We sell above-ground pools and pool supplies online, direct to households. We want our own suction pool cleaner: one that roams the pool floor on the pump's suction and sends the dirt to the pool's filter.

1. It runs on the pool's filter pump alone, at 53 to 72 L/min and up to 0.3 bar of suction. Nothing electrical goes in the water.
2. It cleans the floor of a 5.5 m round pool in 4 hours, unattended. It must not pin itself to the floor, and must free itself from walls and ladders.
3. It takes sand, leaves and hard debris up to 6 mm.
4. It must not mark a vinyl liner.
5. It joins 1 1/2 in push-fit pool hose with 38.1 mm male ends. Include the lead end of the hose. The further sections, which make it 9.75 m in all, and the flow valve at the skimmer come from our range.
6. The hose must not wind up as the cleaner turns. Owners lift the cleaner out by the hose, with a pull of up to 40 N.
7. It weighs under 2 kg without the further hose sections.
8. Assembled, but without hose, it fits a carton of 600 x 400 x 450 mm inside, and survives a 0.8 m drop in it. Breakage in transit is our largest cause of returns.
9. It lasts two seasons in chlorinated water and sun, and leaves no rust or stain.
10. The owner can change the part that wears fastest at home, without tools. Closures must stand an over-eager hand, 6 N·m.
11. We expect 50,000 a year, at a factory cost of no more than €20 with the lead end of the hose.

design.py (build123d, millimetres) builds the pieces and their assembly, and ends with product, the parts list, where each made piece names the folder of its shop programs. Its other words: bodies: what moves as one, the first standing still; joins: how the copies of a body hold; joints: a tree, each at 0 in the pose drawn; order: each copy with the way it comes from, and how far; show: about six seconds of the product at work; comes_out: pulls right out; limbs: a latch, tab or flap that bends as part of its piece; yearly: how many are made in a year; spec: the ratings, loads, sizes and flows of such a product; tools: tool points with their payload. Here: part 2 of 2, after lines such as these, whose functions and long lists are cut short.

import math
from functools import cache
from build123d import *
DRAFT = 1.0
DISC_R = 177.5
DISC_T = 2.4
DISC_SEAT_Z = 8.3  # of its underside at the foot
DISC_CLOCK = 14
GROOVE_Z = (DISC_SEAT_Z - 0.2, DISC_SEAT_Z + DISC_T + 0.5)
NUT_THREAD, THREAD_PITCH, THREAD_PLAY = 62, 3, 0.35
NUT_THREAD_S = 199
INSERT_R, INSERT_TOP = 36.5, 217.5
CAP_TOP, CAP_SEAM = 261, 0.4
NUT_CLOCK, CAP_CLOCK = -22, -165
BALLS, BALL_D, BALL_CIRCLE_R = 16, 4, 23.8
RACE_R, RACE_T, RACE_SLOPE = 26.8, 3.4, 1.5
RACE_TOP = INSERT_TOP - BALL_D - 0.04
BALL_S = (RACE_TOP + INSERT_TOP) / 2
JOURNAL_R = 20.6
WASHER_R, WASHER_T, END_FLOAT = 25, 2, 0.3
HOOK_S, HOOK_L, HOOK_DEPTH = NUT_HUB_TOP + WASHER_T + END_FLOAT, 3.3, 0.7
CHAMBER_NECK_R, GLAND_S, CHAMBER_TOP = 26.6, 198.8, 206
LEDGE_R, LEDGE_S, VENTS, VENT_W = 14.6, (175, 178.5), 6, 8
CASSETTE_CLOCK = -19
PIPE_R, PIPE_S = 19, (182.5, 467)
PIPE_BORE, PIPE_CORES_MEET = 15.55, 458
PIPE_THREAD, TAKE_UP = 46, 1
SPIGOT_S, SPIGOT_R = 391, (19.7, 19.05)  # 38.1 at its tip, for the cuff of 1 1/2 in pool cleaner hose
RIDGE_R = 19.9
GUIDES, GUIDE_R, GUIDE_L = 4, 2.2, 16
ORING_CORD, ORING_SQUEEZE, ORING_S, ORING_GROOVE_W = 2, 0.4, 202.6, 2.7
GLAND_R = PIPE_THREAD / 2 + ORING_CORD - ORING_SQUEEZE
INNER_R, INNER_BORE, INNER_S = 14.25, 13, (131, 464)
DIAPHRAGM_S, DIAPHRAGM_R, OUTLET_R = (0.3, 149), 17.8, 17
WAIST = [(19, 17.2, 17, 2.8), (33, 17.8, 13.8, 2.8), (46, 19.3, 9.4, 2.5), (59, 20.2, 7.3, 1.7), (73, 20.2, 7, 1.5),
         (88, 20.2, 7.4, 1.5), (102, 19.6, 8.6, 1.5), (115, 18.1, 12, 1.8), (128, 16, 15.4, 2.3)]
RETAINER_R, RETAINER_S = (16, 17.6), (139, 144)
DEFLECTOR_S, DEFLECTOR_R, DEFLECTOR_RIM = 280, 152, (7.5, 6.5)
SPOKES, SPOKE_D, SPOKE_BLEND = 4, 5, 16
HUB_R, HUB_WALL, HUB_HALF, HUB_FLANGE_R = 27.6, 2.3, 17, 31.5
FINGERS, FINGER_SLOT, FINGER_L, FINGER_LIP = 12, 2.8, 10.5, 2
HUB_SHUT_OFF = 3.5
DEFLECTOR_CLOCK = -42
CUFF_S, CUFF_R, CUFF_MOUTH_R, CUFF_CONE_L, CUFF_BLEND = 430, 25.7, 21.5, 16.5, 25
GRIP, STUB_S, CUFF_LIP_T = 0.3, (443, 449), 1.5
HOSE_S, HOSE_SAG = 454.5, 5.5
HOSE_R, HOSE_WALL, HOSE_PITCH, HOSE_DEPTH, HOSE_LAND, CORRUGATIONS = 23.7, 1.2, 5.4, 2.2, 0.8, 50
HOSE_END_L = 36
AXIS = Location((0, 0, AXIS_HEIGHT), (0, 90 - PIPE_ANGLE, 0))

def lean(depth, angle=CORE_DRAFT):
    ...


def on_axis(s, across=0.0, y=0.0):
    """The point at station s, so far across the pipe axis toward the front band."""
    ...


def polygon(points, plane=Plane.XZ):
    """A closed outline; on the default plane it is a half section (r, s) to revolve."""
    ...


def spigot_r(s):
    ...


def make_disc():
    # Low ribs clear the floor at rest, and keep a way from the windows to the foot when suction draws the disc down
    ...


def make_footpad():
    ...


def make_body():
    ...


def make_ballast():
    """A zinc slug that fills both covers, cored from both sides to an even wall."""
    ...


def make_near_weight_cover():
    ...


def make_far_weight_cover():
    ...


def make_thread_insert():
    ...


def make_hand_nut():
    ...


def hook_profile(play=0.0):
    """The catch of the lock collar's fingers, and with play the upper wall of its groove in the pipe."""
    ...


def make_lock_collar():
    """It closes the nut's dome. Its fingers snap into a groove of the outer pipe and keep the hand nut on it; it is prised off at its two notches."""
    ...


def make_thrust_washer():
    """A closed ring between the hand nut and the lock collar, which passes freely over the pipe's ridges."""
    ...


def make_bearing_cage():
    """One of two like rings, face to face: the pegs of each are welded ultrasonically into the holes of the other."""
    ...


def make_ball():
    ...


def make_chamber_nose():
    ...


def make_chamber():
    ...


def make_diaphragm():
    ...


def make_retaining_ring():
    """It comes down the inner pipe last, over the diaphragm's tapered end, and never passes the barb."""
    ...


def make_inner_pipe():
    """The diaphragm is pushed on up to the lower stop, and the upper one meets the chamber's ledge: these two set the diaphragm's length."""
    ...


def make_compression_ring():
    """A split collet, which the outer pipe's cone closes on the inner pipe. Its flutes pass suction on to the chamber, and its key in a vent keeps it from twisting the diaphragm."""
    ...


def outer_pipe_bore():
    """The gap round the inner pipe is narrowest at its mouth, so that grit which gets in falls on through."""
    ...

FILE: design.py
def make_outer_pipe():
    low, top = PIPE_S
    seal_r, thread_r = PIPE_THREAD / 2, PIPE_THREAD / 2 - THREAD_PLAY
    land, groove = GLAND_R - 0.15, ORING_GROOVE_W / 2
    lip, (floor, catch) = DEFLECTOR_S - HUB_HALF, hook_profile(0.05)
    with BuildPart() as guide:
        half = [(0, GUIDE_L / 2), (GUIDE_R - 1.4, GUIDE_L / 2), (GUIDE_R - 0.05, GUIDE_L / 8)]
        revolve(polygon([*half, (GUIDE_R, 0), *[(r, -z) for r, z in half[::-1]]]), Axis.Z)
    with BuildPart() as pipe:
        revolve(polygon([
            (thread_r - 1.8, low), (thread_r, low + 1.8), (thread_r, GLAND_S + TAKE_UP - 0.2), (land, GLAND_S + TAKE_UP),  # no shoulder seats: the cone takes the thread's force
            (land, ORING_S - groove - 0.1), (seal_r, ORING_S - groove), (seal_r, ORING_S + groove), (land, ORING_S + groove + 0.1), (land, CHAMBER_TOP), (JOURNAL_R, CHAMBER_TOP + 0.5),  # groove of the O-ring
            (JOURNAL_R, RACE_TOP - RACE_T), (RACE_R, RACE_TOP - RACE_T + 0.5), (RACE_R, RACE_TOP - lean(RACE_R - BALL_CIRCLE_R, RACE_SLOPE)),
            (JOURNAL_R, RACE_TOP + lean(BALL_CIRCLE_R - JOURNAL_R, RACE_SLOPE)),  # ball race
            (JOURNAL_R, HOOK_S - 0.2), (floor[0], HOOK_S + 0.8), floor, catch,  # groove of the lock collar's fingers
            (JOURNAL_R, CAP_TOP - 1), (RIDGE_R, lip - 1.3), (RIDGE_R, lip - 0.03), (PIPE_R, lip - 0.03),  # the deflector's lips run between two ridges
            (PIPE_R, lip + FINGER_LIP + 0.3), (RIDGE_R, lip + FINGER_LIP + 0.3), (RIDGE_R, lip + FINGER_LIP + 1.2), (PIPE_R, lip + FINGER_LIP + 4.5),
            (PIPE_R, SPIGOT_S - 1), (SPIGOT_R[0], SPIGOT_S), (spigot_r(top - 2), top - 2), (SPIGOT_R[1] - 0.8, top), *outer_pipe_bore()[::-1]]), Axis.Z)
        # Ribs in the bore centre the free end of the inner pipe
        with Locations((0, 0, PIPE_CORES_MEET)):
            with PolarLocations(INNER_R + 0.15 + GUIDE_R, GUIDES, start_angle=180 / GUIDES):
                add(guide.part)
    return pipe.part


def make_o_ring():
    with BuildPart() as ring:
        Torus((PIPE_THREAD + ORING_CORD) / 2, ORING_CORD / 2)
    return ring.part


# ---------------------------------------------------------------- deflector and hose


def hub_hollow(way):
    """Behind each finger the hub opens toward one end and has a lip at the other; way is the open end. The sides of these rooms lean, as the halves of the mould close on them."""
    inside, lip = HUB_R - HUB_WALL - 0.2, HUB_HALF - FINGER_LIP
    with BuildPart() as sector:
        revolve(polygon([(0, -way * lip), (inside - lean(lip), -way * lip), (inside + lean(HUB_HALF), way * HUB_HALF), (inside, way * (HUB_HALF + 1)), (0, way * (HUB_HALF + 1))], Plane.YZ), Axis.Z)
        for side in (-1, 1):
            split(bisect_by=Plane(Rot(0, 0, side * 180 / FINGERS) * Rot(side * (90 - way * HUB_SHUT_OFF), 0, 0)))
    return [sector.part.rotate(Axis.Z, k * 360 / FINGERS) for k in range(way < 0, FINGERS, 2)]


def finger_slots(way):
    with BuildPart() as slots:
        with BuildSketch(Plane.XY.offset(way * HUB_HALF)):
            with PolarLocations(HUB_R - 4, FINGERS, start_angle=180 / FINGERS):
                Rectangle(20, FINGER_SLOT + lean(FINGER_L, HUB_SHUT_OFF))
        extrude(amount=-way * FINGER_L, taper=HUB_SHUT_OFF)
    return slots.part


def make_deflector():
    bore = PIPE_R + 0.35
    with BuildPart() as spoke:
        revolve(polygon([(HUB_R - 1, 0), (HUB_R - 1, SPOKE_D / 2 + 1.4), (HUB_FLANGE_R + 4, SPOKE_D / 2 + 0.6), (HUB_FLANGE_R + 18, SPOKE_D / 2), (DEFLECTOR_R, SPOKE_D / 2), (DEFLECTOR_R, 0)], Plane.XZ), Axis.X)
    with BuildPart() as deflector:
        half = [(HUB_FLANGE_R, 0), (HUB_FLANGE_R - 0.6, 1.3), (HUB_R + 0.6, 1.9), (HUB_R, 2.5), (HUB_R - lean(HUB_HALF, DRAFT), HUB_HALF - 0.8), (HUB_R - 1, HUB_HALF), (bore + 0.3, HUB_HALF), (bore, HUB_HALF - 0.8)]
        revolve(polygon([*half, *[(r, -z) for r, z in half[:0:-1]]], Plane.XZ.rotated((0, 0, 180 / SPOKES))), Axis.Z)
        with PolarLocations(0, SPOKES):
            add(spoke.part)
        # Webs blend the spokes into the hub's flange.
        with BuildSketch() as web:
            Circle(HUB_FLANGE_R + 0.3)
            with PolarLocations(HUB_FLANGE_R, SPOKES):
                Rectangle(3 * SPOKE_BLEND, SPOKE_D - 1.5)
            fillet(web.vertices().filter_by(lambda v: abs(v.center().length - HUB_FLANGE_R) < 1 and abs(v.X * v.Y) > 1), SPOKE_BLEND)
            Circle(HUB_R - 1, mode=Mode.SUBTRACT)
        extrude(amount=1.2, both=True, taper=15)
        with BuildSketch(Plane.XZ.rotated((0, 0, 180 / SPOKES))):
            with Locations((DEFLECTOR_R, 0)):
                SlotOverall(*DEFLECTOR_RIM, rotation=90)
        revolve(axis=Axis.Z)
        for way in (-1, 1):
            add(hub_hollow(way), mode=Mode.SUBTRACT)
            add(finger_slots(way), mode=Mode.SUBTRACT)
    return deflector.part


HOSE_LINE = Location((0, 0, HOSE_S)) * Rot(0, HOSE_SAG, 0)


def cuff_seat(s, wall=0.0):
    """The taper (r, s) on which cuff and hose grip the spigot."""
    return spigot_r(CUFF_S) - GRIP - lean(s - CUFF_S) + wall, s


@cache
def hose_form(inset):
    """The hose's outside, or with inset its bore. A plain stub and the first corrugation lie in the cuff; the far end is the male one for the next 1 1/2 in section."""
    low, end, flank, land = STUB_S[0], CORRUGATIONS * HOSE_PITCH, HOSE_R - HOSE_DEPTH, HOSE_LAND / 2
    root, crest, gap = flank - inset, HOSE_R - inset, land + inset
    starts = [-CUFF_LIP_T, *[k * HOSE_PITCH for k in range(1, CORRUGATIONS)]]
    with BuildPart() as length:
        with BuildSketch(Plane.XZ):
            with BuildLine():
                ridges = [ThreePointArc((flank, z + gap), (crest, z + HOSE_PITCH / 2), (flank, z + HOSE_PITCH - gap)) for z in starts]
                for below, above in zip(ridges, ridges[1:]):
                    if inset:
                        ThreePointArc(below @ 1, (root, (below @ 1 + above @ 0).Y / 2), above @ 0)
                    else:
                        Line(below @ 1, above @ 0)
                Polyline(ridges[-1] @ 1, (root, end + land - inset / 2), (spigot_r(CUFF_S) - inset, end + 5), (SPIGOT_R[1] - inset, end + HOSE_END_L - 2), (SPIGOT_R[1] - 2 - inset, end + HOSE_END_L + 4),
                         (0, end + HOSE_END_L + 4), (0, starts[0] - 3.5), (root - 2.5, starts[0] - 3.5), (root - 0.5, starts[0] - 0.1), ridges[0] @ 0)
            make_face()
        revolve(axis=Axis.Z)
    with BuildPart() as form:
        revolve(polygon([(0, low - 5), cuff_seat(low - 5, HOSE_WALL - inset), cuff_seat(HOSE_S + 1, HOSE_WALL - inset), (0, HOSE_S + 1)]), Axis.Z)
        add(length.part.moved(HOSE_LINE))
    return form.part


@cache
def make_hose():  # blown with the sag that a straight hose takes in use
    with BuildPart() as hose:
        add(hose_form(0))
        add(hose_form(HOSE_WALL), mode=Mode.SUBTRACT)
        # Both ends are trimmed square to the corrugated length.
        square = Plane(HOSE_LINE)
        split(bisect_by=square.offset(CORRUGATIONS * HOSE_PITCH + HOSE_END_L), keep=Keep.BOTTOM)
        split(bisect_by=square.offset(STUB_S[0] - HOSE_S))
    return hose.part


def cuff_bore():
    return [(cuff_seat(CUFF_S)[0] + 0.7, CUFF_S), cuff_seat(CUFF_S + 1.5), cuff_seat(STUB_S[1])]


def make_hose_cuff():
    """A soft cone that is moulded over the hose's end, and keyed by its first corrugation. Its bore is a push fit on the spigot for 1 1/2 in pool cleaner hose."""
    band, top = (CUFF_R, CUFF_S + CUFF_CONE_L), HOSE_S + 2 * HOSE_PITCH
    with BuildPart() as cuff:
        with BuildSketch(Plane.XZ) as section:
            Polygon((0, CUFF_S), (CUFF_MOUTH_R, CUFF_S), band, (CUFF_R, top), (0, top), align=None)
            fillet(section.vertices().sort_by_distance(band)[0], CUFF_BLEND)
            fillet(section.vertices().sort_by_distance((CUFF_MOUTH_R, CUFF_S))[0], 0.8)
        revolve(axis=Axis.Z)
        split(bisect_by=Plane(HOSE_LINE).offset(HOSE_PITCH - 0.5), keep=Keep.BOTTOM)
        fillet(cuff.faces().filter_by(GeomType.PLANE).sort_by(Axis.Z)[-1].edges(), 1.2)
        revolve(polygon([(0, CUFF_S), *cuff_bore(), (0, STUB_S[1])]), Axis.Z, mode=Mode.SUBTRACT)
        add(split(hose_form(0), Plane(HOSE_LINE).offset(STUB_S[0] - HOSE_S), mode=Mode.PRIVATE), mode=Mode.SUBTRACT)
    return cuff.part


CASSETTE = AXIS * Rot(0, 0, CASSETTE_CLOCK)

if __name__ == "__main__":
    cage, ball = make_bearing_cage(), make_ball()
    assembly = Compound(children=[
        Rot(0, 0, DISC_CLOCK) * make_disc(),  # Disc-1
        Location() * make_footpad(),  # Footpad-1
        Location() * make_body(),  # Body-1
        Location() * make_ballast(),  # Ballast-1
        Location() * make_near_weight_cover(),  # Near weight cover-1
        Location() * make_far_weight_cover(),  # Far weight cover-1
        AXIS * make_thread_insert(),  # Thread insert-1
        AXIS * Rot(0, 0, NUT_CLOCK) * make_hand_nut(),  # Hand nut-1
        AXIS * Rot(0, 0, CAP_CLOCK) * make_lock_collar(),  # Lock collar-1
        CASSETTE * Pos(0, 0, HOOK_S - WASHER_T) * make_thrust_washer(),  # Thrust washer-1
        CASSETTE * Pos(0, 0, BALL_S) * cage,  # Bearing cage-1
        CASSETTE * Pos(0, 0, BALL_S) * Rot(180, 0, 0) * cage,  # Bearing cage-2
        *[CASSETTE * Pos(0, 0, BALL_S) * place * ball for place in PolarLocations(BALL_CIRCLE_R, BALLS)],  # Ball
        CASSETTE * make_chamber_nose(),  # Chamber nose-1
        CASSETTE * make_chamber(),  # Chamber-1
        CASSETTE * make_diaphragm(),  # Diaphragm-1
        CASSETTE * Pos(0, 0, sum(RETAINER_S) / 2) * make_retaining_ring(),  # Retaining ring-1
        CASSETTE * make_inner_pipe(),  # Inner pipe-1
        CASSETTE * make_compression_ring(),  # Compression ring-1
        CASSETTE * Pos(0, 0, ORING_S) * make_o_ring(),  # O-ring-1
        CASSETTE * make_outer_pipe(),  # Outer pipe-1
        AXIS * Pos(0, 0, DEFLECTOR_S) * Rot(0, 0, DEFLECTOR_CLOCK) * make_deflector(),  # Deflector-1
        AXIS * make_hose_cuff(),  # Hose cuff-1
        AXIS * make_hose(),  # Hose-1
    ])

BLUE, YELLOW, WHITE = "#00a3d5 plastic", "#f2dc12 plastic", "white plastic"
PIPE_WAY = tuple(on_axis(1) - on_axis(0))
UP_PIPE, DOWN_PIPE = list(PIPE_WAY), [-v for v in PIPE_WAY]


def moulded(name, material, finish, **more):
    return {name: {"folder": name.lower().replace(" ", "_"), "material": material, "finish": finish, **more}}


def thread(male, d, low, top):
    return [{"male": male, "d": d, "pitch": THREAD_PITCH, "from": [0, 0, low], "to": [0, 0, top]}]


def lip(name, side):
    x0, x1 = sorted((side * 1, side * (DIAPHRAGM_R + 1)))
    s, _, high, wall = LIP_ROOT
    root = CASSETTE * Pos(side * (high - wall), 0, s)
    return {"name": name, "of": "Diaphragm-1", "box": [[x0, -8, s], [x1, 8, LIP_END]],
            "at": list(root.position), "axis": list(-side * root.y_axis.direction), "range": [0, LIP_SWING]}


def pulse(k):
    done = (k + 1) / PULSES
    return [{"move": {"upper lip": LIP_SWING, "lower lip": LIP_SWING, "heading": 180 * done, "swivel": -180 * (done - 0.5 / PULSES), "deflector": 540 * (done - 0.5 / PULSES)}, "seconds": 0.4 / PULSE_HZ},
            {"move": {"upper lip": 0, "lower lip": 0, "swivel": -180 * done, "deflector": 540 * done}, "seconds": 0.6 / PULSE_HZ}]


# There is no motor, cable or board: the pool's filter pump draws 53 to 72 L/min through the hose, and is the only supply.
# Water passes under the disc's rim, through its windows and holes (1400 mm2), the footpad's channels (950 mm2, 6.8 high), the mouth, the diaphragm and the inner pipe.
# The disc lies on the floor, and flexes over what is thicker than the gap behind its windows. These take up to 0.01 bar in a pulse, which holds it down with up to 55 N.
# In the throat, 37 by 11 mm, the water runs at 2.7 to 3.7 m/s, and its pressure falls 0.01 to 0.02 bar under the chamber's; the lips shut well before the flow reaches 53 L/min.
# Suction then reaches the chamber through the gap between the pipes (110 mm2 at least), and opens them again.
SUCTION_BAR = 0.3
PULSE_HZ, PULSES = 4, 24
LIP_ROOT, LIP_END, LIP_SWING = WAIST[2], WAIST[5][0], 6.5
BALL_COPIES = [f"Ball-{k + 1}" for k in range(BALLS)]

product = {
    "name": "Suction pool cleaner",
    "yearly": 50000,
    "pieces": {
        **moulded("Disc", "TPU", "#a4559e plastic"),  # 82 Shore A
        **moulded("Footpad", "TPU", BLUE),
        **moulded("Body", "ASA", BLUE),
        **moulded("Ballast", "zinc", "zinc"),
        **moulded("Near weight cover", "ASA", YELLOW),
        **moulded("Far weight cover", "ASA", YELLOW),
        **moulded("Thread insert", "acetal (POM)", WHITE, threads=thread(False, NUT_THREAD, NUT_THREAD_S, INSERT_TOP)),
        **moulded("Hand nut", "ASA", BLUE, threads=thread(True, NUT_THREAD, NUT_THREAD_S, INSERT_TOP)),
        **moulded("Lock collar", "ASA", BLUE),
        **moulded("Thrust washer", "acetal (POM)", WHITE),
        **moulded("Bearing cage", "acetal (POM)", WHITE),
        "Ball": {"bought": "acetal ball 4 mm", "material": "acetal (POM)", "finish": WHITE, "grams": 0.05},
        **moulded("Chamber nose", "ASA", BLUE),
        **moulded("Chamber", "ASA", BLUE, threads=thread(False, PIPE_THREAD, LEDGE_S[1] + 1, GLAND_S)),
        **moulded("Diaphragm", "silicone", "#d9a441 plastic"),  # 45 Shore A
        **moulded("Retaining ring", "PP", WHITE),
        **moulded("Inner pipe", "PP", WHITE),
        **moulded("Compression ring", "acetal (POM)", WHITE),
        "O-ring": {"bought": f"ORING {PIPE_THREAD}x{ORING_CORD}", "material": "rubber EPDM"},
        **moulded("Outer pipe", "ASA", BLUE, threads=thread(True, PIPE_THREAD, PIPE_S[0], GLAND_S)),
        **moulded("Deflector", "PP", BLUE),  # impact copolymer
        **moulded("Hose cuff", "TPE", WHITE),  # an olefin grade of 85 Shore A, which bonds to the hose
        **moulded("Hose", "LDPE", WHITE, flexible=True),
    },
    "bodies": {
        "disc": ["Disc-1"],
        "head": ["Body-1", "Footpad-1", "Ballast-1", "Near weight cover-1", "Far weight cover-1", "Thread insert-1"],
        "nut": ["Hand nut-1"],
        "cassette": ["Outer pipe-1", "O-ring-1", "Chamber-1", "Chamber nose-1", "Diaphragm-1", "Retaining ring-1", "Inner pipe-1", "Compression ring-1",
                     "Lock collar-1", "Thrust washer-1", "Bearing cage-1", "Bearing cage-2", *BALL_COPIES, "Hose cuff-1", "Hose-1"],
        "deflector": ["Deflector-1"],
    },
    "joins": [
        ["Near weight cover-1", "Far weight cover-1", "glue"],  # solvent cement in the lap, which seals the zinc in
        ["Thread insert-1", "Body-1", "snap"],
        ["Lock collar-1", "Outer pipe-1", "snap"],
        ["Bearing cage-1", "Bearing cage-2", "weld"],
        ["Chamber nose-1", "Chamber-1", "glue"],  # solvent cement above the latch windows, so that no water leaks past the diaphragm
        ["Chamber nose-1", "Chamber-1", "snap"],
        ["Compression ring-1", "Inner pipe-1", "snap"],  # its bead only places it; the outer pipe's cone then locks it shut
        ["Hose cuff-1", "Hose-1", "overmould"],
        ["Hose cuff-1", "Outer pipe-1", "press"],
        ["Hose-1", "Outer pipe-1", "press"],
        ["Diaphragm-1", "Inner pipe-1", "press"],  # stretched over the pipe's barb, and squeezed 22% behind it by the retaining ring
        ["Diaphragm-1", "Chamber nose-1", "press"],
        ["Deflector-1", "Outer pipe-1", "snap"],  # caught along the pipe only: it turns freely
    ],
    "joints": [
        {"name": "heading", "type": "hinge", "on": "disc", "moves": "head", "at": [0, 0, DISC_SEAT_Z + DISC_T / 2], "axis": [0, 0, 1]},
        {"name": "hand nut", "type": "screw", "on": "head", "moves": "nut", "at": list(on_axis(INSERT_TOP)), "axis": UP_PIPE, "pitch": THREAD_PITCH,
         "range": [0, 360 * (INSERT_TOP - NUT_THREAD_S + 1) / THREAD_PITCH], "comes_out": True},
        {"name": "swivel", "type": "hinge", "on": "nut", "moves": "cassette", "at": list(on_axis(BALL_S)), "axis": UP_PIPE},
        {"name": "deflector", "type": "hinge", "on": "cassette", "moves": "deflector", "at": list(on_axis(DEFLECTOR_S)), "axis": UP_PIPE},
    ],
    "limbs": [lip("upper lip", -1), lip("lower lip", 1)],
    "order": [
        {"put": ["Body-1"]},
        {"put": ["Far weight cover-1"], "from": [0, 1, 0], "travel": 40},
        {"put": ["Ballast-1"], "from": [0, -1, 0], "travel": 65},
        {"put": ["Near weight cover-1"], "from": [0, -1, 0], "travel": 45},
        {"put": ["Thread insert-1"], "from": UP_PIPE, "travel": 85},
        {"put": ["Footpad-1"], "from": [0, 0, -1], "travel": 30},
        {"put": ["Disc-1"], "from": [0, 0, -1], "travel": 12},
        {"group": "drive", "steps": [
            {"put": ["Inner pipe-1"]},
            {"put": ["Diaphragm-1"], "from": DOWN_PIPE, "travel": 25},
            {"put": ["Retaining ring-1"], "from": UP_PIPE, "travel": 330}]},
        {"group": "bearing", "steps": [
            {"put": ["Bearing cage-1"]},
            {"put": BALL_COPIES, "from": UP_PIPE, "travel": 8},
            {"put": ["Bearing cage-2"], "from": UP_PIPE, "travel": 8}]},
        {"group": "swivel pipe", "steps": [
            {"put": ["Outer pipe-1"]},
            {"put": ["O-ring-1"], "from": DOWN_PIPE, "travel": 28},
            {"put": ["@bearing"], "from": UP_PIPE, "travel": 260},
            {"put": ["Hand nut-1"], "from": UP_PIPE, "travel": 270},
            {"put": ["Thrust washer-1"], "from": UP_PIPE, "travel": 235},
            {"put": ["Lock collar-1"], "from": UP_PIPE, "travel": 230}]},
        {"group": "cassette", "steps": [
            {"put": ["Chamber-1"]},
            {"put": ["Chamber nose-1"], "from": DOWN_PIPE, "travel": 22},
            # The soft waist curls as it is drawn through the nose. For a new diaphragm the drive is pushed out again the same way, by hand.
            {"put": ["@drive"], "from": DOWN_PIPE, "travel": 465},
            {"put": ["Compression ring-1"], "from": UP_PIPE, "travel": 290},
            {"put": ["@swivel pipe"], "from": UP_PIPE, "travel": 290}]},
        {"put": ["@cassette"], "from": UP_PIPE, "travel": 260},
        {"put": ["Deflector-1"], "from": UP_PIPE, "travel": 210},
        {"group": "hose", "steps": [
            {"put": ["Hose-1"]},
            {"put": ["Hose cuff-1"], "from": DOWN_PIPE, "travel": 25}]},  # moulded on
        {"put": ["@hose"], "from": UP_PIPE, "travel": 45},
    ],
    "show": [step for k in range(PULSES) for step in pulse(k)],
    "tools": [{"on": "Footpad-1", "at": [0, 0, 0], "payload_kg": 0}],  # the mouth; what it picks up goes on to the pool's filter
    "spec": {
        "grams": 1600,
        "size": [None, 2 * DISC_R, None],
        "flows": [{"of": "water", "bar": SUCTION_BAR, "in": [0, 0, GROOVE_Z[1]], "out": list((AXIS * HOSE_LINE * Pos(0, 0, CORRUGATIONS * HOSE_PITCH + HOSE_END_L / 2)).position),
                   "open": {"upper lip": 0, "lower lip": 0}, "bore": 10}],
        "loads": [{"on": "Hose-1", "newtons": 40, "way": UP_PIPE},  # hauled to the surface by its hose
                  {"joint": "hand nut", "newton_metres": 6}],
    },
}
